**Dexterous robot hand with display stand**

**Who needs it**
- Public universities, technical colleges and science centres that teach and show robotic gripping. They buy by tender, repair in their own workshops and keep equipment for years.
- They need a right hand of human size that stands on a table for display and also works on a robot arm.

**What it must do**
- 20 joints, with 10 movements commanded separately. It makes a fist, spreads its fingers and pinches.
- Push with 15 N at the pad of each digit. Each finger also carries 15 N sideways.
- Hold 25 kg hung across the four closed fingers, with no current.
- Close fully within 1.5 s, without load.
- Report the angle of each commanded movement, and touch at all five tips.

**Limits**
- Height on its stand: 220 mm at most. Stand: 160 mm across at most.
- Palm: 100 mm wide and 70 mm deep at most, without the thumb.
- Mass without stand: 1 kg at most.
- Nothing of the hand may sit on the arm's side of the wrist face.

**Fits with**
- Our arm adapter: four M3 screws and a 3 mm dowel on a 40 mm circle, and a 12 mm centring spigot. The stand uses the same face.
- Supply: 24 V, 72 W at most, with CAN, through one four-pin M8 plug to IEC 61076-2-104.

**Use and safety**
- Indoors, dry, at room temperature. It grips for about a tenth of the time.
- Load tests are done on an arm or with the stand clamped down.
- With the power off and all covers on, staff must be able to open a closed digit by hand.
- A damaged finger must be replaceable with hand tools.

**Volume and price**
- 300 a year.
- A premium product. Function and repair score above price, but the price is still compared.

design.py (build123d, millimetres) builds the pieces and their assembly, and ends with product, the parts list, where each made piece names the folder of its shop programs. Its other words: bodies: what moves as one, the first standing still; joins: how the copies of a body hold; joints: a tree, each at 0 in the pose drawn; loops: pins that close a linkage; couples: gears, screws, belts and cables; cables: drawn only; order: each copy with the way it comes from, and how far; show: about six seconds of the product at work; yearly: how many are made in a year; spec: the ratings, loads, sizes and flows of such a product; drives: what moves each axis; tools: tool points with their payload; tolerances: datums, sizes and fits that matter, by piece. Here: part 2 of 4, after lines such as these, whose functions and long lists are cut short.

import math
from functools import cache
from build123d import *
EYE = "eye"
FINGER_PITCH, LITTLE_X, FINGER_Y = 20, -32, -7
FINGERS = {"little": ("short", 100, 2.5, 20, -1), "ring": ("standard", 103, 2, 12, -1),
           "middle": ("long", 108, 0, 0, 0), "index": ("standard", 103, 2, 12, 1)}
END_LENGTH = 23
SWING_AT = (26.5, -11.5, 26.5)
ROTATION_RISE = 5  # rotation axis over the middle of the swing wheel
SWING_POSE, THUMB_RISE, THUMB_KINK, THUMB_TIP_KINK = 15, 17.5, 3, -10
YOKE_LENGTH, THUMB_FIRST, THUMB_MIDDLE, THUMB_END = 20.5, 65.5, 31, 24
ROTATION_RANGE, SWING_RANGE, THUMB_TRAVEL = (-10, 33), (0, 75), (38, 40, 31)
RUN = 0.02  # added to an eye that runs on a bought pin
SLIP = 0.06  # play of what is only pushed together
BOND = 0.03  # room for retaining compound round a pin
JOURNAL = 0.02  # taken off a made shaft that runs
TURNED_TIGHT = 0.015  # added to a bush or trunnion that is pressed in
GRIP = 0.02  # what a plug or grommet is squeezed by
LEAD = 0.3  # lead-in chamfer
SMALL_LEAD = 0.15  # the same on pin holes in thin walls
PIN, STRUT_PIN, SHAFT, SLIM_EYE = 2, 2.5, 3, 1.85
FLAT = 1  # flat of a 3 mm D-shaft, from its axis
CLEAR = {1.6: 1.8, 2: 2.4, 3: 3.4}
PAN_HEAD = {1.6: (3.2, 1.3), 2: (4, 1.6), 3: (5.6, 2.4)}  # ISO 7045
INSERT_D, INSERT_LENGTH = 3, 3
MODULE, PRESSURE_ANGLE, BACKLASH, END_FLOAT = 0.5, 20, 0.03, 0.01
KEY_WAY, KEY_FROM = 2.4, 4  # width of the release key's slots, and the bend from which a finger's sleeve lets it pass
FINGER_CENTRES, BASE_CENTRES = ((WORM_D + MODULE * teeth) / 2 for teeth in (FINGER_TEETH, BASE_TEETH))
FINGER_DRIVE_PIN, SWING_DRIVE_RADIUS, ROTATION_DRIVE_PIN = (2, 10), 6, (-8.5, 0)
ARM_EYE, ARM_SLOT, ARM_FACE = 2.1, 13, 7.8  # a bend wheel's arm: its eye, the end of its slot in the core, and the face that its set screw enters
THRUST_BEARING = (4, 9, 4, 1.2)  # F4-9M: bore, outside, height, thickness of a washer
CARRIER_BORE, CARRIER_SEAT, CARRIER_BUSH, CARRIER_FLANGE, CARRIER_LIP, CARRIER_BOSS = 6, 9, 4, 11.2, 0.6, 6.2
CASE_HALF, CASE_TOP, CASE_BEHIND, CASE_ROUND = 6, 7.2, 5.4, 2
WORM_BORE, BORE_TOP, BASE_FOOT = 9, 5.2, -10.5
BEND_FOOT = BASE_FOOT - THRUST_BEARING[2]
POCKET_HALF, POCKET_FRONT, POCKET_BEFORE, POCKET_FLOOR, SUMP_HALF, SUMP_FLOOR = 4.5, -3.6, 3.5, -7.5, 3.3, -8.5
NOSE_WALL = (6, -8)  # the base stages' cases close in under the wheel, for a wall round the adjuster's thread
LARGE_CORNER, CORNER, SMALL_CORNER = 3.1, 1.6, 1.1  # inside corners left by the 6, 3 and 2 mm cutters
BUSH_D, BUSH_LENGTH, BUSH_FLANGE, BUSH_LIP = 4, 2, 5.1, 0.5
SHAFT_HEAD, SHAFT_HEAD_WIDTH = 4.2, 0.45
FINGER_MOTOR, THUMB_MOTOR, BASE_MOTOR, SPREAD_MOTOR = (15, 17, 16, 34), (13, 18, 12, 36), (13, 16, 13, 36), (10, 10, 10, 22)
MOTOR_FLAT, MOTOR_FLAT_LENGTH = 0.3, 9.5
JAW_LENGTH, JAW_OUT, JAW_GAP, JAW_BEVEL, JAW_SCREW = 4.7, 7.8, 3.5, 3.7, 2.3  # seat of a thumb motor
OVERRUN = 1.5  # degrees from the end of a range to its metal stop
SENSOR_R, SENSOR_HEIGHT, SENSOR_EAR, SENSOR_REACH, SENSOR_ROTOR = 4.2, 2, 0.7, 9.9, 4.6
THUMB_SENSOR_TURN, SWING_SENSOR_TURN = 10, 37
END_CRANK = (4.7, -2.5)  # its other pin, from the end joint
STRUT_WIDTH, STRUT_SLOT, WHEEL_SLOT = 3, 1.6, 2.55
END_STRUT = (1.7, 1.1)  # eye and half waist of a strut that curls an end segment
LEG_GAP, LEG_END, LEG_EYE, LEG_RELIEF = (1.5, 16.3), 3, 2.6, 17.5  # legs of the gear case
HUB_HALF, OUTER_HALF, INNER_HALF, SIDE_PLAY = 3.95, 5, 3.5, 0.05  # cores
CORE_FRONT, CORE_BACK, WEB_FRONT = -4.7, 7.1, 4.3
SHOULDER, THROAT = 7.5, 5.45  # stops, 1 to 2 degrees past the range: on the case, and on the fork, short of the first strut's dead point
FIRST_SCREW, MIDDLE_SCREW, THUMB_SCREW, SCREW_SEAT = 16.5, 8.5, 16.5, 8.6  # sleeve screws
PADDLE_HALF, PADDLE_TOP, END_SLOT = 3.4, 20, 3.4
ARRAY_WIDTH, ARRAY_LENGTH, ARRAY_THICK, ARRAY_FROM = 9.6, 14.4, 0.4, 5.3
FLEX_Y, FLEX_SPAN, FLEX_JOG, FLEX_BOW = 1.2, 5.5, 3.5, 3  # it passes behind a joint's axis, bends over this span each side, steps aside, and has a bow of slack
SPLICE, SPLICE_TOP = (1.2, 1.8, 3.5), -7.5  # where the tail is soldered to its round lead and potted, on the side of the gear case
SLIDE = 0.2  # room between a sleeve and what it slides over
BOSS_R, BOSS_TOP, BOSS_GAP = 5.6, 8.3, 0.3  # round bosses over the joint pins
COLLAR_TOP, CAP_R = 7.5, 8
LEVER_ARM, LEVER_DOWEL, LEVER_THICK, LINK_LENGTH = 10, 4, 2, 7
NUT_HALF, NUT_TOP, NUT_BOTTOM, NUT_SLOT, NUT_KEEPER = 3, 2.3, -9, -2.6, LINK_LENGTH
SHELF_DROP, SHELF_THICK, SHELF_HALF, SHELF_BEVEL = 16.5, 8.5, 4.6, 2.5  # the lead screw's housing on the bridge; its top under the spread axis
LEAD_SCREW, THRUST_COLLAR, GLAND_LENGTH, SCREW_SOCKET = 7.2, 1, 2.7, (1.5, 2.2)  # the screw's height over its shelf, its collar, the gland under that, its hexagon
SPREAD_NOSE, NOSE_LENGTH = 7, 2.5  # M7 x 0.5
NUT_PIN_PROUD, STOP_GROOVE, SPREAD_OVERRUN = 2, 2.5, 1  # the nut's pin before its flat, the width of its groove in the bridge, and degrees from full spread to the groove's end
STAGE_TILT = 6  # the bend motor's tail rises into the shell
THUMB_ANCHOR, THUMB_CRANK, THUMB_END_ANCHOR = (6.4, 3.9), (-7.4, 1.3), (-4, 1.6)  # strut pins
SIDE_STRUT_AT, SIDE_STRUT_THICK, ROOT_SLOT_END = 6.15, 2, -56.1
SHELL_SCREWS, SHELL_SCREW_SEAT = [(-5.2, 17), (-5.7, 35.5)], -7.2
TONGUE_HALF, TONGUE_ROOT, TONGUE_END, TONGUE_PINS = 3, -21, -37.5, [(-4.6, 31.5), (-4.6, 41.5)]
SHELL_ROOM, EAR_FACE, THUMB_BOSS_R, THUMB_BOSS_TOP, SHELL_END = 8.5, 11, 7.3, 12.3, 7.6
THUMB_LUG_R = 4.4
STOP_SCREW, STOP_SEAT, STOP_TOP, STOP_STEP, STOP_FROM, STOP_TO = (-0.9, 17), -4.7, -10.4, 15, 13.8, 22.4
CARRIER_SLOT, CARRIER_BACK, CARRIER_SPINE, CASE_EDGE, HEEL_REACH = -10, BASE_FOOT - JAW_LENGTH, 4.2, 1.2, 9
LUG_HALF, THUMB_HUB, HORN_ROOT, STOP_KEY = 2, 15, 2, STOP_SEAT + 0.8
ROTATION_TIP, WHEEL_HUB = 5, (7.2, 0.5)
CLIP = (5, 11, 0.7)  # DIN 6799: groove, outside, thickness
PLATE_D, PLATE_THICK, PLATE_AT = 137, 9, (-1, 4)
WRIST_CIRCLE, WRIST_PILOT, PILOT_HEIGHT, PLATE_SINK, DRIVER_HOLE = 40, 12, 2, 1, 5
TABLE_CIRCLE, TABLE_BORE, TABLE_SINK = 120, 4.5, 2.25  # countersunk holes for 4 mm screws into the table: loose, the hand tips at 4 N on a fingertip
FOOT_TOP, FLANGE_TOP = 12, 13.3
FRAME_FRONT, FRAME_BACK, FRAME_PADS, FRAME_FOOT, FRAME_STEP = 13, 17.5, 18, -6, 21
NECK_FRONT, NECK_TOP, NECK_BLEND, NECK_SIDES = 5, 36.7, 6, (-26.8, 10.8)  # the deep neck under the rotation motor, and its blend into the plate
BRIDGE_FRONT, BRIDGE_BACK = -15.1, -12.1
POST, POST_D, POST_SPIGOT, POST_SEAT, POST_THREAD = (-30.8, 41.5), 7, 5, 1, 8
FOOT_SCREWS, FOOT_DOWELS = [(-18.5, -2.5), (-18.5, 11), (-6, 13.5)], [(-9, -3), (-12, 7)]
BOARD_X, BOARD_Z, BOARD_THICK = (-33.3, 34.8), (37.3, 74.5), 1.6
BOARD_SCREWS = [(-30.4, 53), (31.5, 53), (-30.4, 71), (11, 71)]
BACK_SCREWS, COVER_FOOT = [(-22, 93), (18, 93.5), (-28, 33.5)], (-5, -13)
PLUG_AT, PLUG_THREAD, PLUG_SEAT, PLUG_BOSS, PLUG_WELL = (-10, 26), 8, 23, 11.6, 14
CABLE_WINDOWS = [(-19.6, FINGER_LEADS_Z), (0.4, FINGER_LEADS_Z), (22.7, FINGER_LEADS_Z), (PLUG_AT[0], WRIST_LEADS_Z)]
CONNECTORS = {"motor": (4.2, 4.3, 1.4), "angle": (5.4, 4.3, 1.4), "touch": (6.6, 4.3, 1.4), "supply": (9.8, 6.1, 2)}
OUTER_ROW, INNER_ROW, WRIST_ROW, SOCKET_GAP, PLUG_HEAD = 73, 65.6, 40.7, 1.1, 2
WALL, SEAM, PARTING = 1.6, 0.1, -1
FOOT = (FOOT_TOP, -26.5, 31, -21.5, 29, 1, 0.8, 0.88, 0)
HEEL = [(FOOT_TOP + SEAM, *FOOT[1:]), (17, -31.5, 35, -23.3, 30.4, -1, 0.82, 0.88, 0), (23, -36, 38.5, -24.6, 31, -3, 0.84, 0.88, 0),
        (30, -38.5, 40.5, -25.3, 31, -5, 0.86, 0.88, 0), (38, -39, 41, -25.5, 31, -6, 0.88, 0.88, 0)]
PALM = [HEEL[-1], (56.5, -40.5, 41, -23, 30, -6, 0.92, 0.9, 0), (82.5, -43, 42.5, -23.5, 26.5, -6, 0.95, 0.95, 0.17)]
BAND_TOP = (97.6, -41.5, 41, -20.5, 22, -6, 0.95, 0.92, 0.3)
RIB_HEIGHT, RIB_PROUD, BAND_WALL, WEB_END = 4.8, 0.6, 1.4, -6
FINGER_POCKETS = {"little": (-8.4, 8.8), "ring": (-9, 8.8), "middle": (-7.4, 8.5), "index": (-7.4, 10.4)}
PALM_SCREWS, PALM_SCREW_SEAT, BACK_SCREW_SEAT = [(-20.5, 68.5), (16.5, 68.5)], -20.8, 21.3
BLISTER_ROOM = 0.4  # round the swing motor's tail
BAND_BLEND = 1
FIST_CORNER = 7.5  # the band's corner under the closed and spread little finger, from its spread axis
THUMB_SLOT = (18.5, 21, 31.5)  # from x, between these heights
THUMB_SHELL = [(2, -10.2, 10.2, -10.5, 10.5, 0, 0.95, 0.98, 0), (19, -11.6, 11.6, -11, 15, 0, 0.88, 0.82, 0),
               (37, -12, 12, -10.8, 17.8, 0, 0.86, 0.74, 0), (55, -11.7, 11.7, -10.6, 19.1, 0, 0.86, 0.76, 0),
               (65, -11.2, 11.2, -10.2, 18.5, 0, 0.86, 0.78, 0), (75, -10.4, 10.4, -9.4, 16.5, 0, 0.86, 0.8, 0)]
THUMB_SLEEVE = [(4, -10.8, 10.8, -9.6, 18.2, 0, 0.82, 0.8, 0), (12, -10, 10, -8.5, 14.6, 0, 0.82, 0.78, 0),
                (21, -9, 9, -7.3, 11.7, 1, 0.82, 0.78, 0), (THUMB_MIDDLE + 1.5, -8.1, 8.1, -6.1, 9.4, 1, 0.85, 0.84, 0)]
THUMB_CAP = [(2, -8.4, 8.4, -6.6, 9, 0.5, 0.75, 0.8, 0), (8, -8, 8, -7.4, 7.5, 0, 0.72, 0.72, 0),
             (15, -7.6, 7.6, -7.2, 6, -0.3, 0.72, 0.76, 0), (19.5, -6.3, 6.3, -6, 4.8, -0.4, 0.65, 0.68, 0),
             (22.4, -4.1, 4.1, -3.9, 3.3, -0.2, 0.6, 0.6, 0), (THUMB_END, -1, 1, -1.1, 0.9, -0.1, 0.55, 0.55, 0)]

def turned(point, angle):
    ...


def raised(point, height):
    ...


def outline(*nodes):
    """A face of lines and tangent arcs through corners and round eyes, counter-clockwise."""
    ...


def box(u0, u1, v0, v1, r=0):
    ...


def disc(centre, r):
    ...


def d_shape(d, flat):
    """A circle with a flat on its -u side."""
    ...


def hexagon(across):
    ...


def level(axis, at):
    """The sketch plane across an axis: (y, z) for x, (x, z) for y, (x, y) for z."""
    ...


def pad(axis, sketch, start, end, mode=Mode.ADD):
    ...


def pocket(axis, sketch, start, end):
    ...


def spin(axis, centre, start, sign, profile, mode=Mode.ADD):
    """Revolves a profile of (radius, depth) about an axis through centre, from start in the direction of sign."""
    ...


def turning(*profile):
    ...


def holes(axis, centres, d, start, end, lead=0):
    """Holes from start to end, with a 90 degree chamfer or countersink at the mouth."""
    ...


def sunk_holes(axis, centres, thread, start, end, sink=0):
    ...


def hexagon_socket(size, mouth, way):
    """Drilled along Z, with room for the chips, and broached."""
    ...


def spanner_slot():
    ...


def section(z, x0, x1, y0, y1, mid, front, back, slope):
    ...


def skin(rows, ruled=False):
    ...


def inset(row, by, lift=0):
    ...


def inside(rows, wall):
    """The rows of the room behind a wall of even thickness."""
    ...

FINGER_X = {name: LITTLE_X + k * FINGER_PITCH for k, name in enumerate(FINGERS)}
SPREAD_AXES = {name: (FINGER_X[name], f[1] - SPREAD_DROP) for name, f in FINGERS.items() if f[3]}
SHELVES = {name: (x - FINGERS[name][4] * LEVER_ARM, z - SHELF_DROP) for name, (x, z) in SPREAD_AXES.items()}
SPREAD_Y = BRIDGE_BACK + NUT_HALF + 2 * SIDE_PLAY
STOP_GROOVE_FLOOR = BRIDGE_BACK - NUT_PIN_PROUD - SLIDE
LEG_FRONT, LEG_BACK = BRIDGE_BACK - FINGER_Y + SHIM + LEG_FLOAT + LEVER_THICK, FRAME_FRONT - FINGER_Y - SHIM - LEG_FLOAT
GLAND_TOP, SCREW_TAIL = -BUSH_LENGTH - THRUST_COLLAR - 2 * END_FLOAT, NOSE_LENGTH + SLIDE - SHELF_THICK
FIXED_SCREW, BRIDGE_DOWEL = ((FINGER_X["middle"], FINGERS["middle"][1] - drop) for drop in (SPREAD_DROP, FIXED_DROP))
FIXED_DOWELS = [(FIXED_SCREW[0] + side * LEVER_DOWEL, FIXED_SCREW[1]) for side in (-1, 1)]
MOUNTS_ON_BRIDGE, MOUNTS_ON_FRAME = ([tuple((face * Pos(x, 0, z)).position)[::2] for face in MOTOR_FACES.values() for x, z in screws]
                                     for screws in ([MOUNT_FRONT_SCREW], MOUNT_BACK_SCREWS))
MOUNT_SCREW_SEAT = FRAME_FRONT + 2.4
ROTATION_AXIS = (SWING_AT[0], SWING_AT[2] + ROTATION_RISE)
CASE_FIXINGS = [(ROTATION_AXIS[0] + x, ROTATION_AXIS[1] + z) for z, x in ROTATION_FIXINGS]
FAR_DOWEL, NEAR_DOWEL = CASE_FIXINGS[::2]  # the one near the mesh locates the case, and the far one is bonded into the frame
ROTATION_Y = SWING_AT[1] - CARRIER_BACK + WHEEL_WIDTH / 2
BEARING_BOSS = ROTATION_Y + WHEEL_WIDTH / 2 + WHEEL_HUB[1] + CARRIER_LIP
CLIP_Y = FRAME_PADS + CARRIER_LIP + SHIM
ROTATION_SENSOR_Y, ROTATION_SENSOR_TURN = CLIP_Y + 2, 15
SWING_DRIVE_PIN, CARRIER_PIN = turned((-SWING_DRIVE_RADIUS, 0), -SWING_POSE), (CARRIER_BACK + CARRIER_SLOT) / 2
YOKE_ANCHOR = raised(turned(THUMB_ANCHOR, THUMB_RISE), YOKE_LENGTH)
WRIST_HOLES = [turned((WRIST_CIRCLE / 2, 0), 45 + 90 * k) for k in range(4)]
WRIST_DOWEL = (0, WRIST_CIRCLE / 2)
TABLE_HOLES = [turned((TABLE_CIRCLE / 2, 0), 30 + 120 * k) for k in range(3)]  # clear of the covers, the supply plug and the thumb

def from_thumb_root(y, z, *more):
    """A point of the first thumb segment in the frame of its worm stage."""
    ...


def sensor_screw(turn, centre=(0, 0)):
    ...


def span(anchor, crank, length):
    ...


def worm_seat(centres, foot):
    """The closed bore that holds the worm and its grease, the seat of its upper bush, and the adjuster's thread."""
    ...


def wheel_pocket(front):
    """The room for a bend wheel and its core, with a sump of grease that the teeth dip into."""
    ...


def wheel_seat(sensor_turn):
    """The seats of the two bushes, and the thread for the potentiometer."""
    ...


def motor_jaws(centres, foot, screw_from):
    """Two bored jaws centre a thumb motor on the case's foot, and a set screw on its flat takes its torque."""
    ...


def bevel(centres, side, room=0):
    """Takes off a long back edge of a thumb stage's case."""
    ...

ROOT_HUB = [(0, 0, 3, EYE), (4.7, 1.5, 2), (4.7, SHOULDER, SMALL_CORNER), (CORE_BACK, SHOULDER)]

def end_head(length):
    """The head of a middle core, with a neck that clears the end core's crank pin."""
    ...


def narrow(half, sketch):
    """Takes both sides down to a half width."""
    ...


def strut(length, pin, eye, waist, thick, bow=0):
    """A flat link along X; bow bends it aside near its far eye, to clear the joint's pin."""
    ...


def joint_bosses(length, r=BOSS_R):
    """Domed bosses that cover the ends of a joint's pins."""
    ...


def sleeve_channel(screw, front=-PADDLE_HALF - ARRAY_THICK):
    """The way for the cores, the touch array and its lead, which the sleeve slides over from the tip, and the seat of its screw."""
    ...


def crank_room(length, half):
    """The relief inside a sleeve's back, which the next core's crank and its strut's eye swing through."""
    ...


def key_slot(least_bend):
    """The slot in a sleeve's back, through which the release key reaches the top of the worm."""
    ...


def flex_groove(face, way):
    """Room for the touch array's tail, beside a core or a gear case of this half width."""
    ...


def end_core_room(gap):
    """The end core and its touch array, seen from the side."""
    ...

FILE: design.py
def paddle_room():
    with BuildPart() as room:
        pad("x", end_core_room(0), -OUTER_HALF, OUTER_HALF)
        pad("y", box(-OUTER_HALF, OUTER_HALF, -PADDLE_TOP, PADDLE_TOP, OUTER_HALF), -10, 10, Mode.INTERSECT)
    return room.part


def finger_cap_skin():
    with BuildPart() as cap:
        turning((0, COLLAR_TOP), (CAP_R, COLLAR_TOP), (CAP_R - 0.4, END_LENGTH, 6.8), (0, END_LENGTH))
    return cap.part


def make_fingertip_cap():
    with BuildPart() as cap:
        add(finger_cap_skin())
        add(paddle_room(), mode=Mode.SUBTRACT)
    return cap.part


# ================================================================ spread drives
def make_spread_lever():
    with BuildPart() as lever:
        pad("z", outline((-LEVER_DOWEL, 0, 2.2, EYE), (0, -3.1, 6), (LEVER_ARM, 0, 2.1, EYE), (0, 3.1, 6)), 0, LEVER_THICK)
        holes("z", [(0, 0)], SHAFT, LEVER_THICK, 0)
        holes("z", [(-LEVER_DOWEL, 0), (LEVER_ARM, 0)], PIN, LEVER_THICK, 0)
    return lever.part


def make_spread_link():
    with BuildPart() as link:
        with BuildSketch():
            with Locations((LINK_LENGTH / 2, 0)):
                SlotCenterToCenter(LINK_LENGTH, 2 * PIN)
        extrude(amount=LEVER_THICK)
        holes("z", [(0, 0), (LINK_LENGTH, 0)], PIN + RUN, LEVER_THICK, 0)
    return link.part


def make_spread_nut():
    """Its flat front slides on the bridge, which keeps it from turning. Its tall rear cheek and the bridge shut in the lever's overhung pin."""
    slot = FINGER_Y + LEG_FRONT - SPREAD_Y - SIDE_PLAY
    with BuildPart() as nut:
        pad("z", box(-NUT_HALF, NUT_HALF, -NUT_HALF, NUT_HALF, 0.5), NUT_BOTTOM, NUT_KEEPER)
        pocket("x", box(-NUT_HALF, slot, NUT_TOP, NUT_KEEPER), -NUT_HALF, NUT_HALF)
        pocket("x", box(slot, slot + LEVER_THICK + 4 * SIDE_PLAY, NUT_SLOT, NUT_KEEPER), -NUT_HALF, NUT_HALF)
        holes("z", [(0, 0)], 3, NUT_BOTTOM, NUT_SLOT + 1)
        holes("y", [(0, 0)], PIN, -NUT_HALF, NUT_HALF, SMALL_LEAD)
    return nut.part


def make_lead_screw():
    """From the top of its shelf. Its collar runs between a bush and a gland, so the bridge bears push and pull, and the motor only turns it."""
    r, tail, collar, under = (SHAFT - JOURNAL) / 2, (SHAFT - SLIP) / 2, BUSH_FLANGE / 2, GLAND_TOP + END_FLOAT
    with BuildPart() as screw:
        turning((0, SCREW_TAIL), (tail - SMALL_LEAD, SCREW_TAIL), (tail, SCREW_TAIL + SMALL_LEAD), (tail, under), (collar, under),
                (collar, under + THRUST_COLLAR), (r, under + THRUST_COLLAR), (r, LEAD_SCREW - LEAD), (r - LEAD, LEAD_SCREW), (0, LEAD_SCREW))
        hexagon_socket(SCREW_SOCKET, SCREW_TAIL, 1)
    return screw.part


def make_spread_gland():
    """The lead screw's lower bearing. It is set as a worm's adjuster is."""
    bore, r = SHAFT / 2, SPREAD_NOSE / 2
    with BuildPart() as gland:
        turning((bore, 0), (r, 0), (r, GLAND_LENGTH - LEAD), (r - LEAD, GLAND_LENGTH), (bore, GLAND_LENGTH))
        spanner_slot()
    return gland.part


def wiper_stub(start):
    """The D-shaped end that turns a potentiometer which sits at start."""
    r, end = SHAFT / 2, start + SENSOR_HEIGHT
    turning((0, start - 1), (r, start - 1), (r, end - LEAD), (r - LEAD, end), (0, end))
    pocket("z", box(-SHAFT, -FLAT, -SHAFT, SHAFT), start + SLIDE, end)


def make_trunnion():
    tip, r, leg = (SHAFT + TURNED_TIGHT) / 2, (SHAFT + 1 - JOURNAL) / 2, LEG_BACK - LEG_GAP[1] - LEAD
    length = FRAME_BACK - FINGER_Y - LEG_BACK
    with BuildPart() as trunnion:
        turning((0, -leg), (tip - LEAD, -leg), (tip, LEAD - leg), (tip, 0), (r - SMALL_LEAD, 0), (r, SMALL_LEAD), (r, length), (0, length))
        wiper_stub(length)
    return trunnion.part


# ================================================================ thumb
def make_rotation_shaft():
    """From its shoulder on the wheel's hub: the pressed and cross-pinned tip below, the two bearings and the clip's groove above."""
    tip, r, neck = (ROTATION_TIP + TURNED_TIGHT) / 2, (CARRIER_BORE - JOURNAL) / 2, CLIP[0] / 2
    shoulder = BEARING_BOSS - CARRIER_LIP
    start, groove, collar, sensor = (y - shoulder for y in (SWING_AT[1] - CARRIER_SLOT + SLIDE, CLIP_Y, CLIP_Y + CLIP[2] + SIDE_PLAY, ROTATION_SENSOR_Y))
    with BuildPart() as shaft:
        turning((0, start), (tip - LEAD, start), (tip, start + LEAD), (tip, 0), (r - SMALL_LEAD, 0), (r, SMALL_LEAD), (r, groove), (neck, groove),
                (neck, collar), (r, collar), (r, sensor - 2 * SMALL_LEAD), (r - SMALL_LEAD, sensor - SMALL_LEAD), (0, sensor - SMALL_LEAD))
        wiper_stub(sensor)
        holes("y", [(0, SWING_AT[1] - CARRIER_PIN - shoulder)], PIN, tip, -tip)
    return shaft.part


def make_carrier_bush():
    """The front one bears 380 N, which is too much for a ball bearing of this size."""
    bore, r, flange = CARRIER_BORE / 2, (CARRIER_SEAT + TURNED_TIGHT) / 2, CARRIER_FLANGE / 2
    with BuildPart() as bush:
        turning((bore, SIDE_PLAY), (flange, SIDE_PLAY), (flange, CARRIER_LIP), (r, CARRIER_LIP), (r, CARRIER_BUSH - LEAD), (r - LEAD, CARRIER_BUSH), (bore, CARRIER_BUSH))
    return bush.part


def make_thumb_carrier():
    """The swing stage's case. The yoke's drive pin stops on two horns of each cheek, and the bevel's edge stops the rising thumb on the wrist flange."""
    rear, before, jaw, spine = BASE_CENTRES + CASE_BEHIND, BASE_CENTRES - POCKET_BEFORE, BASE_CENTRES + JAW_OUT, CARRIER_SPINE
    closed, opened = 180 - SWING_POSE - SWING_RANGE[1] - OVERRUN, 180 - SWING_POSE - SWING_RANGE[0] + OVERRUN
    horns = [turned((CASE_TOP, -PIN / 2), closed), (*turned((4.6, -PIN / 2), closed), CORNER), (0, 0, spine, EYE),
             (*turned((4.6, PIN / 2), opened), CORNER), (*turned((CASE_TOP, PIN / 2), opened), 0.5)]
    side = outline((-spine, CARRIER_BACK), (jaw, CARRIER_BACK), (jaw, -6.5), (rear, -4, CORNER), (rear, CASE_TOP), *horns, (-6.8, -2.4, 2), (-spine, -5, 3))
    with BuildPart() as carrier:
        pad("x", side, -CASE_HALF, CASE_HALF)
        pad("z", box(0, ROTATION_RISE + spine, -spine, spine, spine), CARRIER_BACK, CARRIER_SLOT)
        bevel(BASE_CENTRES, -1)
        pocket("y", outline((-CASE_HALF, CASE_TOP - CASE_EDGE), (CASE_EDGE - CASE_HALF, CASE_TOP), (-CASE_HALF, CASE_TOP)), 0, rear)
        for start, floor in ((CARRIER_SLOT, NOSE_WALL[0]), (NOSE_WALL[1], before)):
            pocket("y", box(-POCKET_HALF, POCKET_HALF, start, 2 * CASE_TOP, CORNER), -2 * spine, floor)
        worm_seat(BASE_CENTRES, BASE_FOOT)
        wheel_seat(SWING_SENSOR_TURN)
        motor_jaws(BASE_CENTRES, BASE_FOOT, -spine)
        holes("z", [(ROTATION_RISE, 0)], ROTATION_TIP, CARRIER_BACK, CARRIER_SLOT + 0.5, LEAD)
        holes("z", [(ROTATION_RISE + ROTATION_DRIVE_PIN[0], 0)], PIN, CARRIER_BACK, CARRIER_SLOT + CORNER, LEAD)
        holes("x", [(0, CARRIER_PIN)], PIN, ROTATION_RISE + spine, ROTATION_RISE)
    return carrier.part


def make_thumb_yoke():
    side = outline((-HUB_HALF, -HUB_HALF), (HUB_HALF, -HUB_HALF), (HUB_HALF, 10), (2.8, 11.5, CORNER), (2.8, 16, 3), (*YOKE_ANCHOR, 2.5, EYE),
                   (STOP_SEAT, YOKE_LENGTH + 4, 2), (STOP_SEAT, STOP_STEP), (STOP_KEY, STOP_STEP), (STOP_KEY, STOP_FROM),
                   (-2.8, 12.2, CORNER), (-HUB_HALF, 10))
    with BuildPart() as yoke:
        pad("x", side, -HUB_HALF, HUB_HALF)
        pad("y", box(-HUB_HALF, HUB_HALF, -HUB_HALF, 2 * YOKE_LENGTH, HUB_HALF), -10, 10, Mode.INTERSECT)
        pocket("x", box(-WHEEL_SLOT, WHEEL_SLOT, -10, 9.4, CORNER), -HUB_HALF, HUB_HALF)
        holes("y", [(0, 0)], SHAFT, -HUB_HALF, HUB_HALF, SMALL_LEAD)
        holes("y", [(0, SWING_DRIVE_RADIUS)], PIN, -HUB_HALF, HUB_HALF, SMALL_LEAD)
        holes("x", [(0, YOKE_LENGTH)], SHAFT + RUN, HUB_HALF, -HUB_HALF, LEAD)
        holes("x", [YOKE_ANCHOR], STRUT_PIN + RUN, HUB_HALF, -HUB_HALF, LEAD)
        holes("y", [STOP_SCREW], 2, STOP_SEAT, STOP_SEAT + 5.5)
    return yoke.part


def make_stop_block():
    """Two degrees past its range, the closing thumb's core lands on its front corner."""
    side = outline((STOP_KEY, STOP_FROM), (STOP_KEY, STOP_STEP), (STOP_SEAT, STOP_STEP), (STOP_SEAT, STOP_TO),
                   (STOP_TOP, STOP_TO, 0.8), (STOP_TOP, STOP_FROM + 0.3, 0.4))
    with BuildPart() as block:
        pad("x", side, SLIDE - HUB_HALF, HUB_HALF - SLIDE + 2 * STOP_SCREW[0])
        sunk_holes("y", [STOP_SCREW], 2, STOP_TOP, STOP_SEAT)
        holes("x", [(-7.7, 20.1)], CLEAR[1.6], HUB_HALF, -HUB_HALF)
    return block.part


def lug_sides():
    return outline(*(from_thumb_root(*corner) for corner in ((-14, 7), (-8.4, 7), (-8.4, 16), (-14, 16))))


def thumb_segment(low, high):
    """A length of the first thumb segment in the frame of its worm stage, with the holes that pin its two pieces together."""
    rear, jaw, jaw_end = FINGER_CENTRES + CASE_BEHIND, FINGER_CENTRES + JAW_OUT, BEND_FOOT - JAW_LENGTH
    side = outline(from_thumb_root(0, 0, 3.8, EYE), from_thumb_root(-1.8, 9, 4), (2.5, jaw_end, CORNER), (jaw, jaw_end), (jaw, -10.5), (rear, -8, CORNER),
                   (rear, CASE_TOP, CASE_ROUND), (1, CASE_TOP, 3), (*turned(THUMB_END_ANCHOR, STAGE_TILT), 1.8, EYE), (-3.6, -6.5, 2),
                   from_thumb_root(-8.4, THUMB_FIRST - 16, 5), from_thumb_root(-8.4, 14, CORNER),
                   from_thumb_root(-12.8, 14, 1.5), from_thumb_root(-13.4, 8.5, 1.5), from_thumb_root(-8, 8.5, CORNER))
    pad("x", side, -CASE_HALF, CASE_HALF)
    pad("x", box(-2 * jaw, 2 * jaw, low, high), -CASE_HALF, CASE_HALF, Mode.INTERSECT)
    holes("x", [from_thumb_root(*pin) for pin in TONGUE_PINS], SHAFT, CASE_HALF, -CASE_HALF, LEAD)
    holes("x", [from_thumb_root(*screw) for screw in SHELL_SCREWS], CLEAR[2], CASE_HALF, -CASE_HALF)


def make_thumb_gear_case():
    with BuildPart() as case:
        thumb_segment(TONGUE_END, CASE_TOP)
        narrow(TONGUE_HALF - JOURNAL, box(-10, 10, TONGUE_END, TONGUE_ROOT))
        for side in (-1, 1):
            bevel(FINGER_CENTRES, side)
        wheel_pocket(-15)
        worm_seat(FINGER_CENTRES, BEND_FOOT)
        wheel_seat(THUMB_SENSOR_TURN)
        motor_jaws(FINGER_CENTRES, BEND_FOOT, -10)
        holes("x", [turned(THUMB_END_ANCHOR, STAGE_TILT)], PIN, CASE_HALF, -CASE_HALF, SMALL_LEAD)
    return case.part


def make_thumb_core():
    """The spine over the motor, with its root fork, the bright lug that stands out of the shell, and the slot for the gear case's tongue."""
    with BuildPart() as core:
        thumb_segment(-2 * THUMB_FIRST, TONGUE_ROOT)
        narrow(LUG_HALF, lug_sides())
        pocket("z", box(-TONGUE_HALF, TONGUE_HALF, -15, 15), TONGUE_END - SLIDE, TONGUE_ROOT)
        pocket("z", box(-HUB_HALF - SIDE_PLAY, HUB_HALF + SIDE_PLAY, -15, 15), -2 * THUMB_FIRST, ROOT_SLOT_END)
        holes("x", [from_thumb_root(0, 0)], SHAFT, CASE_HALF, -CASE_HALF, LEAD)
        holes("x", [from_thumb_root(-11, 12)], CLEAR[1.6], CASE_HALF, -CASE_HALF)
    return core.part


def make_thumb_middle_core():
    """Its horn reaches round the end strut's pin to the side struts, and its heel stops the opening thumb on top of the worm's case."""
    heel = [turned((y, CASE_TOP), OVERRUN - STAGE_TILT - THUMB_KINK) for y in (5.5, HEEL_REACH - 1)]
    side = outline(ROOT_HUB[0], (5.7, 0, 4), (*heel[0], SMALL_CORNER), heel[1], (HEEL_REACH, 9, 1), (CORE_BACK, 10.2, SMALL_CORNER), *end_head(THUMB_MIDDLE),
                   (CORE_FRONT, 10, 4), (-8.3, 5.5, 4), (*THUMB_CRANK, 2.25, EYE),
                   (*turned((4.35, 0), 156), -SMALL_CORNER, EYE), (*turned((5.1, 0), 121), -HORN_ROOT, EYE))
    with BuildPart() as core:
        pad("x", side, -HUB_HALF, HUB_HALF)
        narrow(INNER_HALF, box(-15, 15, THUMB_HUB, THUMB_MIDDLE + 5))
        pocket("y", box(-STRUT_SLOT, STRUT_SLOT, -10, THUMB_MIDDLE + 10), -12, WEB_FRONT)
        pocket("y", box(-STRUT_SLOT, STRUT_SLOT, THUMB_SCREW + 3, THUMB_MIDDLE + 10, STRUT_SLOT), -12, 10)
        pocket("z", box(-WHEEL_SLOT, WHEEL_SLOT, -12, 10), -10, ARM_SLOT)
        holes("x", [(0, 0)], SHAFT, HUB_HALF, -HUB_HALF, SMALL_LEAD)
        holes("x", [turned(FINGER_DRIVE_PIN, -STAGE_TILT - THUMB_KINK)], PIN, HUB_HALF, -HUB_HALF, SMALL_LEAD)
        holes("x", [THUMB_CRANK], STRUT_PIN + RUN, HUB_HALF, -HUB_HALF, SMALL_LEAD)
        holes("x", [(0, THUMB_MIDDLE)], PIN + RUN, INNER_HALF, -INNER_HALF, SMALL_LEAD)
        holes("y", [(0, THUMB_SCREW)], 2, CORE_BACK, WEB_FRONT)
    return core.part


def make_thumb_side_strut():
    return strut(span(THUMB_ANCHOR, turned(THUMB_CRANK, THUMB_KINK), THUMB_FIRST), STRUT_PIN, 2.35, 1.6, SIDE_STRUT_THICK)


def make_thumb_end_strut():
    crank = turned(END_CRANK, THUMB_TIP_KINK)
    return strut(span(turned(THUMB_END_ANCHOR, -THUMB_KINK), crank, THUMB_MIDDLE), PIN + RUN, *END_STRUT, STRUT_WIDTH)


@cache
def thumb_shell():
    """Both halves as one: the long body, the flat ears at its root and the round bosses at its middle joint."""
    joint, end = (0, THUMB_FIRST), THUMB_FIRST + SHELL_END
    ear = outline((-6.5, -9.5, 3.5), (7, -8.5, 9), (11.5, 1, 6), (5.5, 9, 3), (-9.6, 7.5, 1))
    with BuildPart() as case:
        pad("x", box(-5, FINGER_CENTRES + CASE_BEHIND + SLIDE, BEND_FOOT, CASE_TOP + SLIDE, CASE_ROUND), -CASE_HALF - SLIDE, CASE_HALF + SLIDE)
        for edge in (-1, 1):
            bevel(FINGER_CENTRES, edge, SLIDE)
    with BuildPart() as room:
        add(skin(inside(THUMB_SHELL, WALL - SLIDE)))
        for y, z in SHELL_SCREWS:
            narrow(CASE_HALF, outline((y, z, 2.9, EYE), (y - 6, z, 2.9, EYE)))
    with BuildPart() as shell:
        add(skin(THUMB_SHELL))
        add(room.part, mode=Mode.SUBTRACT)
        pocket("x", outline((25, end), (25, end + 9), (-15, end + 9), (-15, THUMB_FIRST - 7.5), (-6, THUMB_FIRST - 4), (0, end)), -15, 15)
        pocket("x", outline((-15, 0), (15, 0), (15, 5), (-15, 7.4)), -15, 15)
        for side in (-1, 1):
            pad("x", ear, side * SHELL_ROOM, side * EAR_FACE)
            spin("x", joint, 0, side, [(0, SHELL_ROOM), (THUMB_BOSS_R, SHELL_ROOM), (THUMB_BOSS_R, THUMB_BOSS_TOP, 0.8), (0, THUMB_BOSS_TOP)])
        add(Pos(0, *joint) * Rot(-STAGE_TILT, 0, 0) * case.part, mode=Mode.SUBTRACT)
        pocket("x", outline((7.4, -1, 2.8, EYE), (*THUMB_ANCHOR, 2.8, EYE), (0, 30)), -SHELL_ROOM, SHELL_ROOM)
        pocket("x", outline((0, THUMB_FIRST - 30), (0, THUMB_FIRST + 2), (THUMB_CRANK[0], THUMB_FIRST - 1, 2.8, EYE)), -SHELL_ROOM, SHELL_ROOM)
        pocket("y", box(-LUG_HALF - 0.4, LUG_HALF + 0.4, 0, 15, 0.8), -15, -5)
    return shell.part


def make_thumb_front_shell():
    with BuildPart() as half:
        add(thumb_shell())
        split(bisect_by=Plane.YZ.offset(SEAM / 2), keep=Keep.TOP)
        holes("x", SHELL_SCREWS, INSERT_D, CASE_HALF, CASE_HALF + INSERT_LENGTH + 0.6)
    return half.part


def make_thumb_back_shell():
    with BuildPart() as half:
        add(thumb_shell())
        split(bisect_by=Plane.YZ.offset(-SEAM / 2), keep=Keep.BOTTOM)
        holes("x", SHELL_SCREWS, PAN_HEAD[2][0] + BOSS_GAP, -15, SHELL_SCREW_SEAT)
        holes("x", SHELL_SCREWS, CLEAR[2], SHELL_SCREW_SEAT, 0)
    return half.part


def make_thumb_sleeve():
    start = [turned((y, z), -THUMB_KINK) for y, z in ((25, SHELL_END + 3 * BOSS_GAP), (0, SHELL_END + BOSS_GAP), (-15, 5.5))]
    notch = (-12, -3.6), (-3.4, -3, 1.8), (-3.4, 0), (12, 0), (12, 3), (-12, 3)
    with BuildPart() as sleeve:
        add(skin(THUMB_SLEEVE))
        pocket("x", outline((-15, -5), (25, -5), *start), -15, 15)
        pocket("x", disc((0, 0), SHELL_END + 0.8), -15, 15)
        pocket("x", Pos(0, THUMB_MIDDLE) * outline(*notch), -12, 12)
        joint_bosses(THUMB_MIDDLE, THUMB_LUG_R)
        holes("x", [(0, THUMB_MIDDLE)], CLEAR[2], -12, 12)
        sleeve_channel(THUMB_SCREW, -4.2)
        crank_room(THUMB_MIDDLE, OUTER_HALF)
        pocket("x", outline((-9, 5), (0, 5), (0, THUMB_HUB + SLIDE), (CORE_FRONT - SLIDE, THUMB_HUB + SLIDE), (CORE_FRONT - SLIDE, 11.7)), -HUB_HALF - SLIDE, HUB_HALF + SLIDE)
        pocket("x", outline((0, 5), (HEEL_REACH + SLIDE, 5), (HEEL_REACH + SLIDE, 9.2), (CORE_BACK, 10.9), (0, 10.9)), -HUB_HALF - SLIDE, HUB_HALF + SLIDE)
        flex_groove(CASE_HALF, box(FLEX_Y - 1.8, FLEX_Y + 1.3, 0, SHOULDER + FLEX_JOG))
        key_slot(STAGE_TILT + THUMB_KINK - OVERRUN)
    return sleeve.part


def thumb_cap_room():
    with BuildPart() as room:
        add(paddle_room())
        for side in (-1, 1):
            pad("x", disc((0, 0), THUMB_LUG_R + BOSS_GAP), side * (OUTER_HALF - SEAM), side * 10)
        pad("z", box(-OUTER_HALF, -1, -4.6, 0), 0, ARRAY_FROM + 1)  # way for the touch array's tail
    return room.part


def make_thumb_tip_cap():
    with BuildPart() as cap:
        add(skin(THUMB_CAP))
        add(thumb_cap_room(), mode=Mode.SUBTRACT)
    return cap.part

# ================================================================ frame
def make_display_plate():
    r, pilot, top = PLATE_D / 2, (WRIST_PILOT - SLIP) / 2, PLATE_THICK + PILOT_HEIGHT
    with BuildPart() as plate:
        turning((0, 0), (r - 0.5, 0), (r, 0.5), (r, PLATE_THICK - 0.5), (r - 0.5, PLATE_THICK), (pilot, PLATE_THICK),
                (pilot, top - LEAD), (pilot - LEAD, top), (0, top))
        sunk_holes("z", WRIST_HOLES, 3, 0, PLATE_THICK, PLATE_SINK)
        holes("z", [WRIST_DOWEL], SHAFT, 0, PLATE_THICK, LEAD)
        holes("z", [(COVER_FOOT[0] - PLATE_AT[0], COVER_FOOT[1] - PLATE_AT[1])], DRIVER_HOLE, 0, PLATE_THICK)  # for the palm cover's screw
        holes("z", TABLE_HOLES, TABLE_BORE, PLATE_THICK, 0, TABLE_SINK)
    return plate.part


def make_wrist_flange():
    with BuildPart() as flange:
        pad("z", Face(section(0, *FOOT[1:])), PLATE_THICK, FOOT_TOP)
        pad("z", Face(section(0, *inset(inside(HEEL, WALL)[0], SLIDE)[1:])), FOOT_TOP, FLANGE_TOP)  # register of the covers
        holes("z", [PLATE_AT], WRIST_PILOT, PLATE_THICK, FLANGE_TOP, 0.5)
        holes("z", [(PLATE_AT[0] + x, PLATE_AT[1] + y) for x, y in WRIST_HOLES], 3, PLATE_THICK, FLANGE_TOP)
        holes("z", [raised(PLATE_AT, WRIST_DOWEL[1])], SHAFT + SLIP, PLATE_THICK, FLANGE_TOP, LEAD)  # keys the hand to its plate or arm adapter
        holes("z", FOOT_DOWELS, PIN, PLATE_THICK, FLANGE_TOP, LEAD)
        sunk_holes("z", FOOT_SCREWS, 3, PLATE_THICK, FLANGE_TOP)
        sunk_holes("z", [COVER_FOOT], 2, PLATE_THICK, FLANGE_TOP)
    return flange.part


def cable_window(more=0):
    return box(-5.5 - more, 5.5 + more, -2.2 - more, 2.2 + more, 2.2 + more)


def make_palm_frame():
    """Its neck is deep on both sides of the supply plug's wires, and flares out round the swing motor."""
    sensor_post, (left, right), top = sensor_screw(ROTATION_SENSOR_TURN, ROTATION_AXIS), NECK_SIDES, NECK_TOP + NECK_BLEND
    bearing = [(*ROTATION_AXIS, CARRIER_BOSS, EYE), (26.6, 24.5, CORNER), (*sensor_post, 2.3, EYE), (33.1, 29, 6)]
    plate = outline((-22, FLANGE_TOP), (1, FLANGE_TOP), (1, 27, 8), (7.5, 37, 8), (ROTATION_AXIS[0] - CARRIER_BOSS, 37, 3.5), *bearing, (33.1, 34, 3.5),
                    (36.2, 37, 2), (36.2, 80, 8), (32.5, 97, 8), (-35.5, 97, 11), (-35, 37, 8), (-22, 21, 8))
    wires = outline((*PLUG_AT, PLUG_THREAD / 2 + 0.5, EYE), (PLUG_AT[0] + 5.9, 33, 8), (PLUG_AT[0] + 5.9, top), (PLUG_AT[0] - 5.9, top), (PLUG_AT[0] - 5.9, 33, 8))
    with BuildPart() as frame:
        pad("x", outline((FRAME_FOOT, FLANGE_TOP), (FRAME_BACK, FLANGE_TOP), (FRAME_BACK, top + 1), (FRAME_FRONT, top + 1), (FRAME_FRONT, NECK_TOP, NECK_BLEND),
                         (NECK_FRONT, NECK_TOP), (NECK_FRONT, FRAME_STEP), (FRAME_FOOT, FRAME_STEP)), left, right)
        pad("y", plate, FRAME_FOOT, FRAME_BACK, Mode.INTERSECT)
        pocket("y", wires, NECK_FRONT, FRAME_FRONT)
        pad("y", plate, FRAME_FRONT, FRAME_BACK)
        pad("y", disc(PLUG_AT, PLUG_BOSS / 2), FRAME_BACK, PLUG_SEAT)
        pad("y", disc(ROTATION_AXIS, CARRIER_BOSS), BEARING_BOSS, FRAME_PADS)
        pad("y", outline(*bearing), FRAME_BACK, FRAME_PADS)
        pad("y", disc(sensor_post, 2.3), FRAME_BACK, ROTATION_SENSOR_Y)
        for centre, r in [(FIXED_SCREW, 3.8), *((screw, 2.2) for screw in BOARD_SCREWS)]:
            pad("y", disc(centre, r), FRAME_BACK, FRAME_PADS)
        for x, z in CABLE_WINDOWS:
            pocket("y", Pos(x, z) * cable_window(), FRAME_FRONT, FRAME_BACK)
        holes("y", [ROTATION_AXIS], CARRIER_SEAT, FRAME_PADS, BEARING_BOSS)
        holes("y", SPREAD_AXES.values(), SHAFT + 1, FRAME_FRONT, FRAME_BACK, LEAD)
        holes("y", [NEAR_DOWEL], PIN, FRAME_BACK, FRAME_FRONT, LEAD)
        holes("y", [FAR_DOWEL], PIN + BOND, FRAME_BACK, FRAME_FRONT, LEAD)
        holes("y", FIXED_DOWELS, PIN + RUN, FRAME_FRONT, FRAME_FRONT + 3, LEAD)
        holes("y", MOUNTS_ON_FRAME, PAN_HEAD[2][0] + BOSS_GAP, FRAME_BACK, MOUNT_SCREW_SEAT)
        holes("y", MOUNTS_ON_FRAME, CLEAR[2], FRAME_BACK, FRAME_FRONT)
        holes("y", [POST], POST_SPIGOT, FRAME_FRONT, FRAME_FRONT + POST_SEAT + SLIDE)
        sunk_holes("y", [POST, CASE_FIXINGS[1]], 3, FRAME_BACK, FRAME_FRONT)
        sunk_holes("y", [FIXED_SCREW], 3, FRAME_PADS, FRAME_FRONT)
        holes("y", [sensor_screw(-90 * FINGERS[name][4], axis) for name, axis in SPREAD_AXES.items()], 1.6, FRAME_BACK, FRAME_FRONT)
        holes("y", [sensor_post], 1.6, ROTATION_SENSOR_Y, ROTATION_SENSOR_Y - 3.6)
        holes("y", BOARD_SCREWS + BACK_SCREWS, 2, FRAME_PADS, FRAME_FRONT)
        holes("y", [PLUG_AT], PLUG_THREAD, PLUG_SEAT, FRAME_FRONT)
        holes("z", FOOT_SCREWS, 3, FLANGE_TOP, FLANGE_TOP + 6)
        holes("z", FOOT_DOWELS, PIN, FLANGE_TOP, FLANGE_TOP + 5, LEAD)
    return frame.part


def stop_groove(name):
    """Its upper end stops the nut's pin. Its lower end stays clear: there the link lands on the lead screw's tip."""
    reach, rise = turned((LEVER_ARM, 0), FINGERS[name][3] + SPREAD_OVERRUN)
    top, bottom = rise - math.sqrt(LINK_LENGTH ** 2 - (LEVER_ARM - reach) ** 2) + PIN / 2, -LINK_LENGTH - PIN
    return Pos(SHELVES[name][0], SPREAD_AXES[name][1]) * box(-STOP_GROOVE / 2, STOP_GROOVE / 2, bottom, top, STOP_GROOVE / 2)


def make_knuckle_bridge():
    (little, low), (ring, high), (index, _) = SHELVES.values()
    plate = outline((*POST, 3.7, EYE), (little - SHELF_HALF - CORNER, low - SHELF_THICK, CORNER), (little + 10, low - SHELF_THICK, 2), (little + 12, high - SHELF_THICK, CORNER),
                    (index + 12, high - SHELF_THICK, 5), (*SPREAD_AXES["index"], 3, EYE), (*BRIDGE_DOWEL, 2.2, EYE),
                    (SPREAD_AXES["ring"][0], SPREAD_AXES["ring"][1] + 3, 5), (*SPREAD_AXES["little"], 3, EYE))
    half, cut, root = SHELF_HALF, SHELF_HALF - SHELF_BEVEL, BRIDGE_BACK - SPREAD_Y
    shelf = outline((-half, root), (half, root), (half, cut), (cut, half), (-cut, half), (-half, cut))
    with BuildPart() as bridge:
        pad("y", plate, BRIDGE_FRONT, BRIDGE_BACK)
        for x, z in SHELVES.values():
            pad("z", Pos(x, SPREAD_Y) * shelf, z - SHELF_THICK, z)
            holes("z", [(x, SPREAD_Y)], BUSH_D, z - SHELF_THICK, z)
            holes("z", [(x, SPREAD_Y)], SPREAD_NOSE, z - SHELF_THICK, z - BUSH_LENGTH + BUSH_LIP)
        for name in SPREAD_AXES:
            pocket("y", stop_groove(name), BRIDGE_BACK, STOP_GROOVE_FLOOR)
        holes("y", SPREAD_AXES.values(), SHAFT + RUN, BRIDGE_BACK, BRIDGE_FRONT, LEAD)
        holes("y", [POST], POST_SPIGOT, BRIDGE_BACK, BRIDGE_BACK - POST_SEAT - SLIDE)
        holes("y", [BRIDGE_DOWEL], PIN + RUN, BRIDGE_BACK, BRIDGE_FRONT, LEAD)
        holes("y", MOUNTS_ON_BRIDGE, CLEAR[3], BRIDGE_FRONT, BRIDGE_BACK)
        sunk_holes("y", [POST], 3, BRIDGE_FRONT, BRIDGE_BACK)
        holes("y", PALM_SCREWS, 2, BRIDGE_FRONT, BRIDGE_BACK + 0.6)
    return bridge.part


def make_frame_post():
    r, spigot, length = POST_D / 2, (POST_SPIGOT - JOURNAL) / 2, FRAME_FRONT - BRIDGE_BACK
    with BuildPart() as post:
        turning((0, -POST_SEAT), (spigot - LEAD, -POST_SEAT), (spigot, LEAD - POST_SEAT), (spigot, 0), (r, 0), (r, length / 2), (0, length / 2))
        holes("z", [(0, 0)], 3, -POST_SEAT, POST_THREAD - POST_SEAT)
        mirror(about=Plane.XY.offset(length / 2))
    return post.part


def make_controller_board():
    """The bare board. Its X is the hand's X, its Y points to the wrist, and its parts face the back cover."""
    with BuildPart() as board:
        pad("z", box(*BOARD_X, -BOARD_Z[1], -BOARD_Z[0], 2), 0, BOARD_THICK)
        holes("z", [(x, -z) for x, z in BOARD_SCREWS], 2.2, BOARD_THICK, 0)
    return board.part


# ================================================================ covers
@cache
def palm_body(wall=0):
    """The palm's outer body with the rib of its knuckle band, or the room inside it, which is open at the wrist."""
    heel, rim = inside(HEEL, wall), PALM[-1]
    rib = [] if wall else [inset(rim, -RIB_PROUD, lift) for lift in (RIB_PROUD, RIB_HEIGHT - RIB_PROUD)]
    top = inset(BAND_TOP, BAND_WALL * wall / WALL, -BAND_WALL * wall / WALL)
    with BuildPart() as body:
        add(skin(heel))
        add(skin([heel[-1], *(inset(row, wall) for row in PALM[1:]), *rib, inset(rim, wall, RIB_HEIGHT), top], ruled=True))
        if not wall:
            fillet(body.faces().sort_by(Axis.Z)[-1].edges(), BAND_BLEND)
    return body.part


@cache
def palm_shell():
    """Both covers as one, with the collar of the middle finger, four finger pockets, and the side arch that the thumb rises into."""
    middle, front, back = FINGER_X["middle"], FINGER_Y - 10, FINGER_Y + 16.5
    with BuildPart() as shell:
        add(palm_body())
        add(skin([(90, middle - 8.8, middle + 9.8, front - 2, back + 2, -4, 0.98, 0.98, 0), (98.5, middle - 8.4, middle + 9.5, front, back + 1, -4, 0.98, 0.98, 0.15)]))
        add(palm_body(WALL), mode=Mode.SUBTRACT)
        pad("x", outline((-19.8, 90), (BRIDGE_BACK - 1, 90), (BRIDGE_BACK - SLIDE, 90.8), (WEB_END, 90.8), (WEB_END, 95.5), (-19.8, 91)),
            LITTLE_X + 6, FINGER_X["ring"] - 6)  # rib under the slimmest web
        for name, (left, right) in FINGER_POCKETS.items():
            x, (start, end) = FINGER_X[name], (front + 2, FRAME_FRONT + LEAD) if name == "middle" else (front, back)
            pocket("z", outline((x + left, start, 5), (x + right, start, 5), (x + right, end, 1), (x + left, end, 1)), 88, 110)
        for name, start in (("ring", WEB_END), ("index", PARTING)):  # the webs end between the fingers
            pocket("z", box(LITTLE_X, FINGER_X[name], start, back), 88, 110)
        pocket("z", box(LITTLE_X - 8.7, LITTLE_X, 6, FRAME_FRONT + LEAD), 84.8, 92)
        pocket("x", outline((FINGER_Y - 6, 87.6, 2), (back, 89.3, 2), (back + 3.8, 91.5, 1), (back + 3.8, 110), (FINGER_Y - 10, 110)), -50, LITTLE_X)
        pocket("x", outline((-19, 17, 2), (-0.5, 17, 4), (1.5, 51, 9), (-18, 51, 9), (-20, 37, 10)), 31, 50)
    return shell.part


def cover_bosses(centres, start, end):
    """Screw bosses from the frame out into the palm's wall."""
    with BuildPart() as bosses:
        for centre in centres:
            pad("y", disc(centre, 3.2), start, end)
        add(palm_body(WALL / 2), mode=Mode.INTERSECT)
    return bosses.part


def make_palm_cover():
    """With the slot that the yoke swings and rises in, the scoop for the thumb's ear, and the dent for its stop block."""
    start, low, high = THUMB_SLOT
    rise = ROTATION_AXIS[0] + 0.8
    slot = outline((start, low, 1), (50, low), (50, high + (50 - rise) * math.tan(math.radians(ROTATION_RANGE[1]))), (rise, high, 3), (start, high, 1))
    scoop = outline((9.5, 19.3), (13, 20.6), (15.5, 20, 3), (21.5, 16.5, 3), (26, 19.5), (26, 23), (21.5, 23), (21, 38, 8), (15.5, 43, 6), (10.5, 44, 1))
    scoop_wall = outline((8, 17.5), (14, 18.8), (21.5, 14.8), (27.5, 18.5), (27.5, 23), (22.9, 23), (22.5, 39, 8), (16, 44.5, 6), (9, 45.8, 2))
    worm_top = [turned((-BASE_CENTRES, -ROTATION_RISE), angle) for angle in (ROTATION_RANGE[0], 0, ROTATION_RANGE[1])]
    key_way = Pos(*ROTATION_AXIS) * SlotArc(Edge.make_three_point_arc(*worm_top), KEY_WAY)  # for the swing worm's release key
    with BuildPart() as dent:
        pad("z", outline((25, -26.5), (50, -26.5), (50, -16), (34.2, -16), (32.4, -20.6, 8)), high, 52)
        pad("y", outline((25, high), (41, high), (41, 51), (25, 39.5)), -30, -10, Mode.INTERSECT)
    with BuildPart() as backing:
        pad("y", scoop_wall, -30, -20.2)
        pad("z", outline((22.8, -26.5), (42, -26.5), (42, -18.2), (34.2, -18.2), (34.2, -12), (32.8, -12), (32.8, -16), (31.2, -19.8, 7)), high, 51)
        pad("z", box(COVER_FOOT[0] - 3.5, COVER_FOOT[0] + 3.5, -30, COVER_FOOT[1] + 3.5, 3), FLANGE_TOP, FLANGE_TOP + 5)
        add(palm_body(WALL / 2), mode=Mode.INTERSECT)
    with BuildPart() as cover:
        add(palm_shell())
        split(bisect_by=level("y", PARTING - SEAM), keep=Keep.TOP)
        add(backing.part)
        add(cover_bosses(PALM_SCREWS, BRIDGE_FRONT, -30))
        add(dent.part, mode=Mode.SUBTRACT)
        pocket("y", Pos(*SPREAD_AXES["little"]) * Rot(0, 0, FINGERS["little"][3]) * box(-FINGER_PITCH, 2, FIST_CORNER, FINGER_PITCH), -30, FINGER_Y)
        pocket("y", scoop, -30, -21.4)
        pocket("y", slot, -30, -10)
        pocket("y", key_way, -30, -10)
        pocket("x", outline((-19, high), (-11, high), (-11, 38.5), (-14.5, 38.5, 2), (-19, 35.5)), 30, 35)  # way for the thumb's leads
        holes("y", PALM_SCREWS, PAN_HEAD[2][0] + BOSS_GAP, -30, PALM_SCREW_SEAT)
        holes("y", PALM_SCREWS, CLEAR[2], PALM_SCREW_SEAT, BRIDGE_FRONT)
        holes("z", [COVER_FOOT], INSERT_D, FLANGE_TOP, FLANGE_TOP + 5)
    return cover.part


def blister(wall):
    """The room that the swing motor's tail and its lead sweep as the thumb rotates, with a wall round it."""
    ends = [turned((-BASE_CENTRES, -ROTATION_RISE), angle) for angle in (ROTATION_RANGE[0] - OVERRUN, ROTATION_RANGE[1] + OVERRUN)]
    middle, r = turned((-BASE_CENTRES, -ROTATION_RISE), sum(ROTATION_RANGE) / 2), BASE_MOTOR[2] / 2 + BLISTER_ROOM + wall
    plan = outline((*ends[0], r, EYE), (*middle, r, EYE), (*ends[1], r, EYE), (-3, 0, 3 + wall, EYE))
    with BuildPart() as room:
        pad("y", Pos(*ROTATION_AXIS) * plan, FRAME_BACK, SWING_AT[1] - BASE_FOOT + BASE_MOTOR[3] + BLISTER_ROOM + wall)
        if wall:
            fillet(room.faces().sort_by(Axis.Y)[-1].edges(), 2.5)
    return room.part


def make_back_cover():
    with BuildPart() as bulge:
        add(blister(WALL - SLIDE))
        add(palm_body(WALL / 2), mode=Mode.SUBTRACT)
    with BuildPart() as cover:
        add(palm_shell())
        split(bisect_by=level("y", PARTING + SEAM), keep=Keep.BOTTOM)
        add(bulge.part)
        add(blister(0), mode=Mode.SUBTRACT)
        add(cover_bosses(BACK_SCREWS, FRAME_BACK, 35))
        holes("y", BACK_SCREWS, PAN_HEAD[2][0] + BOSS_GAP, 35, BACK_SCREW_SEAT)
        holes("y", BACK_SCREWS, CLEAR[2], BACK_SCREW_SEAT, FRAME_BACK)
        holes("y", [PLUG_AT], PLUG_WELL, 35, FRAME_BACK)
        holes("x", [(ROTATION_Y, ROTATION_AXIS[1] + BASE_CENTRES)], KEY_WAY + 2 * SLIDE, 50, ROTATION_AXIS[0])  # for the rotation worm's release key
    return cover.part


# ================================================================ bought parts
def make_gearmotor(size, nose=0):
    """Face on z = 0; below it the planetary head with its two flats, and the coreless motor. The spread motor has a threaded nose."""
    (head, head_length, can, length), r = size, (size[0] - JOURNAL) / 2
    with BuildPart() as motor:
        turning((0, -length), (can / 2 - 0.5, -length), (can / 2, 0.5 - length), (can / 2, -head_length), (r, -head_length), (r, 0), (0, 0))
        for side in (-1, 1):
            pocket("y", box(-r, r, -MOTOR_FLAT_LENGTH, 0), side * (head / 2 - MOTOR_FLAT), side * head)
        if nose:
            pad("z", disc((0, 0), nose / 2), 0, NOSE_LENGTH)
        holes("z", [(0, 0)], SHAFT + 2 * JOURNAL, NOSE_LENGTH, -3)
        holes("z", [(0, 0)], SHAFT + 2, -3, -4.1)
    return motor.part


def make_motor_shaft(across, length, start=0):
    """A gear motor's output, with a hexagon for a socket of this size."""
    r = SHAFT / 2
    with BuildPart() as shaft:
        turning((0, -4.05), (r + 0.9, -4.05), (r + 0.9, -3.05), (r, -3.05), (r, start - LEAD), (r - LEAD, start), (0, start))
        pad("z", hexagon(across - SLIP), start, start + length)
    return shaft.part


def make_thrust_ring(turns):
    bore, outside, height, washer = THRUST_BEARING
    with BuildPart() as ring:
        pad("z", disc((0, 0), (outside - (SLIDE if turns else JOURNAL)) / 2), *((-washer, 0) if turns else (-height, -washer)))
        holes("z", [(0, 0)], bore + SLIDE * (not turns), 0, -height)
    return ring.part


def make_potentiometer():
    with BuildPart() as sensor:
        pad("z", disc((0, 0), SENSOR_R), 0, SENSOR_HEIGHT)
        pad("z", box(-1.9, 1.9, -SENSOR_REACH - 1.9, 0, 1.9), 0, SENSOR_EAR)
        holes("z", [(0, 0)], SENSOR_ROTOR + SLIP, 0, SENSOR_HEIGHT - 0.35)
        holes("z", [(0, 0)], SHAFT + 0.5, 0, SENSOR_HEIGHT)
        holes("z", [sensor_screw(0)], CLEAR[1.6], SENSOR_EAR, 0)
    return sensor.part


def make_wiper():
    with BuildPart() as wiper:
        pad("z", disc((0, 0), SENSOR_ROTOR / 2), SHAFT_HEAD_WIDTH + SMALL_LEAD, SENSOR_HEIGHT - 0.4)
        pocket("z", d_shape(SHAFT, FLAT), 0, SENSOR_HEIGHT)
    return wiper.part


def make_touch_array():
    half, top = ARRAY_WIDTH / 2, ARRAY_FROM + ARRAY_LENGTH
    with BuildPart() as array:
        pad("y", outline((-half, ARRAY_FROM), (half, ARRAY_FROM), (half, top, half), (-half, top, half)), -PADDLE_HALF - ARRAY_THICK, -PADDLE_HALF)
    return array.part


def make_touch_splice():
    thick, width, length = SPLICE
    with BuildPart() as splice:
        pad("x", box(FLEX_Y - width / 2, FLEX_Y + width / 2, SPLICE_TOP - length, SPLICE_TOP, 0.3), -CASE_HALF, -CASE_HALF - thick)
    return splice.part


def make_panel_plug():
    """M8 x 1 four-pin panel plug to IEC 61076-2-104, with an M8 x 0.5 rear thread and a potted tail that takes its wires through the frame."""
    tail = FRAME_FRONT - PLUG_SEAT
    with BuildPart() as plug:
        turning((0, tail), (3.5, tail), (3.5, -4), (4, -4), (4, 0), (4.8, 0), (4.8, 7), (4, 7), (4, 13.5), (2.9, 13.5), (2.9, 7.5), (0, 7.5))
        with BuildSketch():
            RegularPolygon(5, 6, major_radius=False)
        extrude(amount=3.5)
        for pin in ((-1.7, -0.5), (1.7, -0.5), (-1.1, 1.45), (1.1, 1.45)):
            pad("z", disc(pin, 0.5), 7.5, 12.5)
    return plug.part


def make_grommet():
    with BuildPart() as grommet:
        pad("z", cable_window(GRIP), FRAME_FRONT - FRAME_BACK, 0)
        pad("z", cable_window(0.5), 0, 0.4)
        pocket("z", cable_window(-0.5), FRAME_FRONT - FRAME_BACK, 0.4)
    return grommet.part


def plug_body(kind, rib=0.3):
    """A lead's plug from above, or the supply plug's nose from behind, with the two ribs that key it and hold it."""
    width, depth, height = CONNECTORS[kind]
    half, low, high = (width / 2 - 1.2, 0.4, height - 0.4) if kind == "supply" else (width / 2 - 0.6, 0.6 - depth, 0)
    return outline((-half - rib, low), (half + rib, low), (half + rib, low + 0.6), (half, low + 0.6), (half, high),
                   (-half, high), (-half, low + 0.6), (-half - rib, low + 0.6))


def make_socket(kind):
    """It stands on z = 0, with its mouth on y = 0 facing +Y. The supply's plug slides in, and the others are pressed in from above."""
    width, depth, height = CONNECTORS[kind]
    with BuildPart() as socket:
        pad("z", box(-width / 2, width / 2, -depth, 0), 0, height)
        if kind == "supply":
            pocket("y", plug_body(kind), 0, -3)
        else:
            pocket("z", plug_body(kind), SLIDE, height)
    return socket.part


def make_plug(kind):
    width, _, height = CONNECTORS[kind]
    with BuildPart() as plug:
        if kind == "supply":
            pad("z", box(0.5 - width / 2, width / 2 - 0.5, 0, PLUG_HEAD), SEAM, height - SEAM)
            pad("y", plug_body(kind, 0.3 + GRIP), 0, -3)
        else:
            pad("z", plug_body(kind, 0.3 + GRIP), SLIDE, height)
    return plug.part
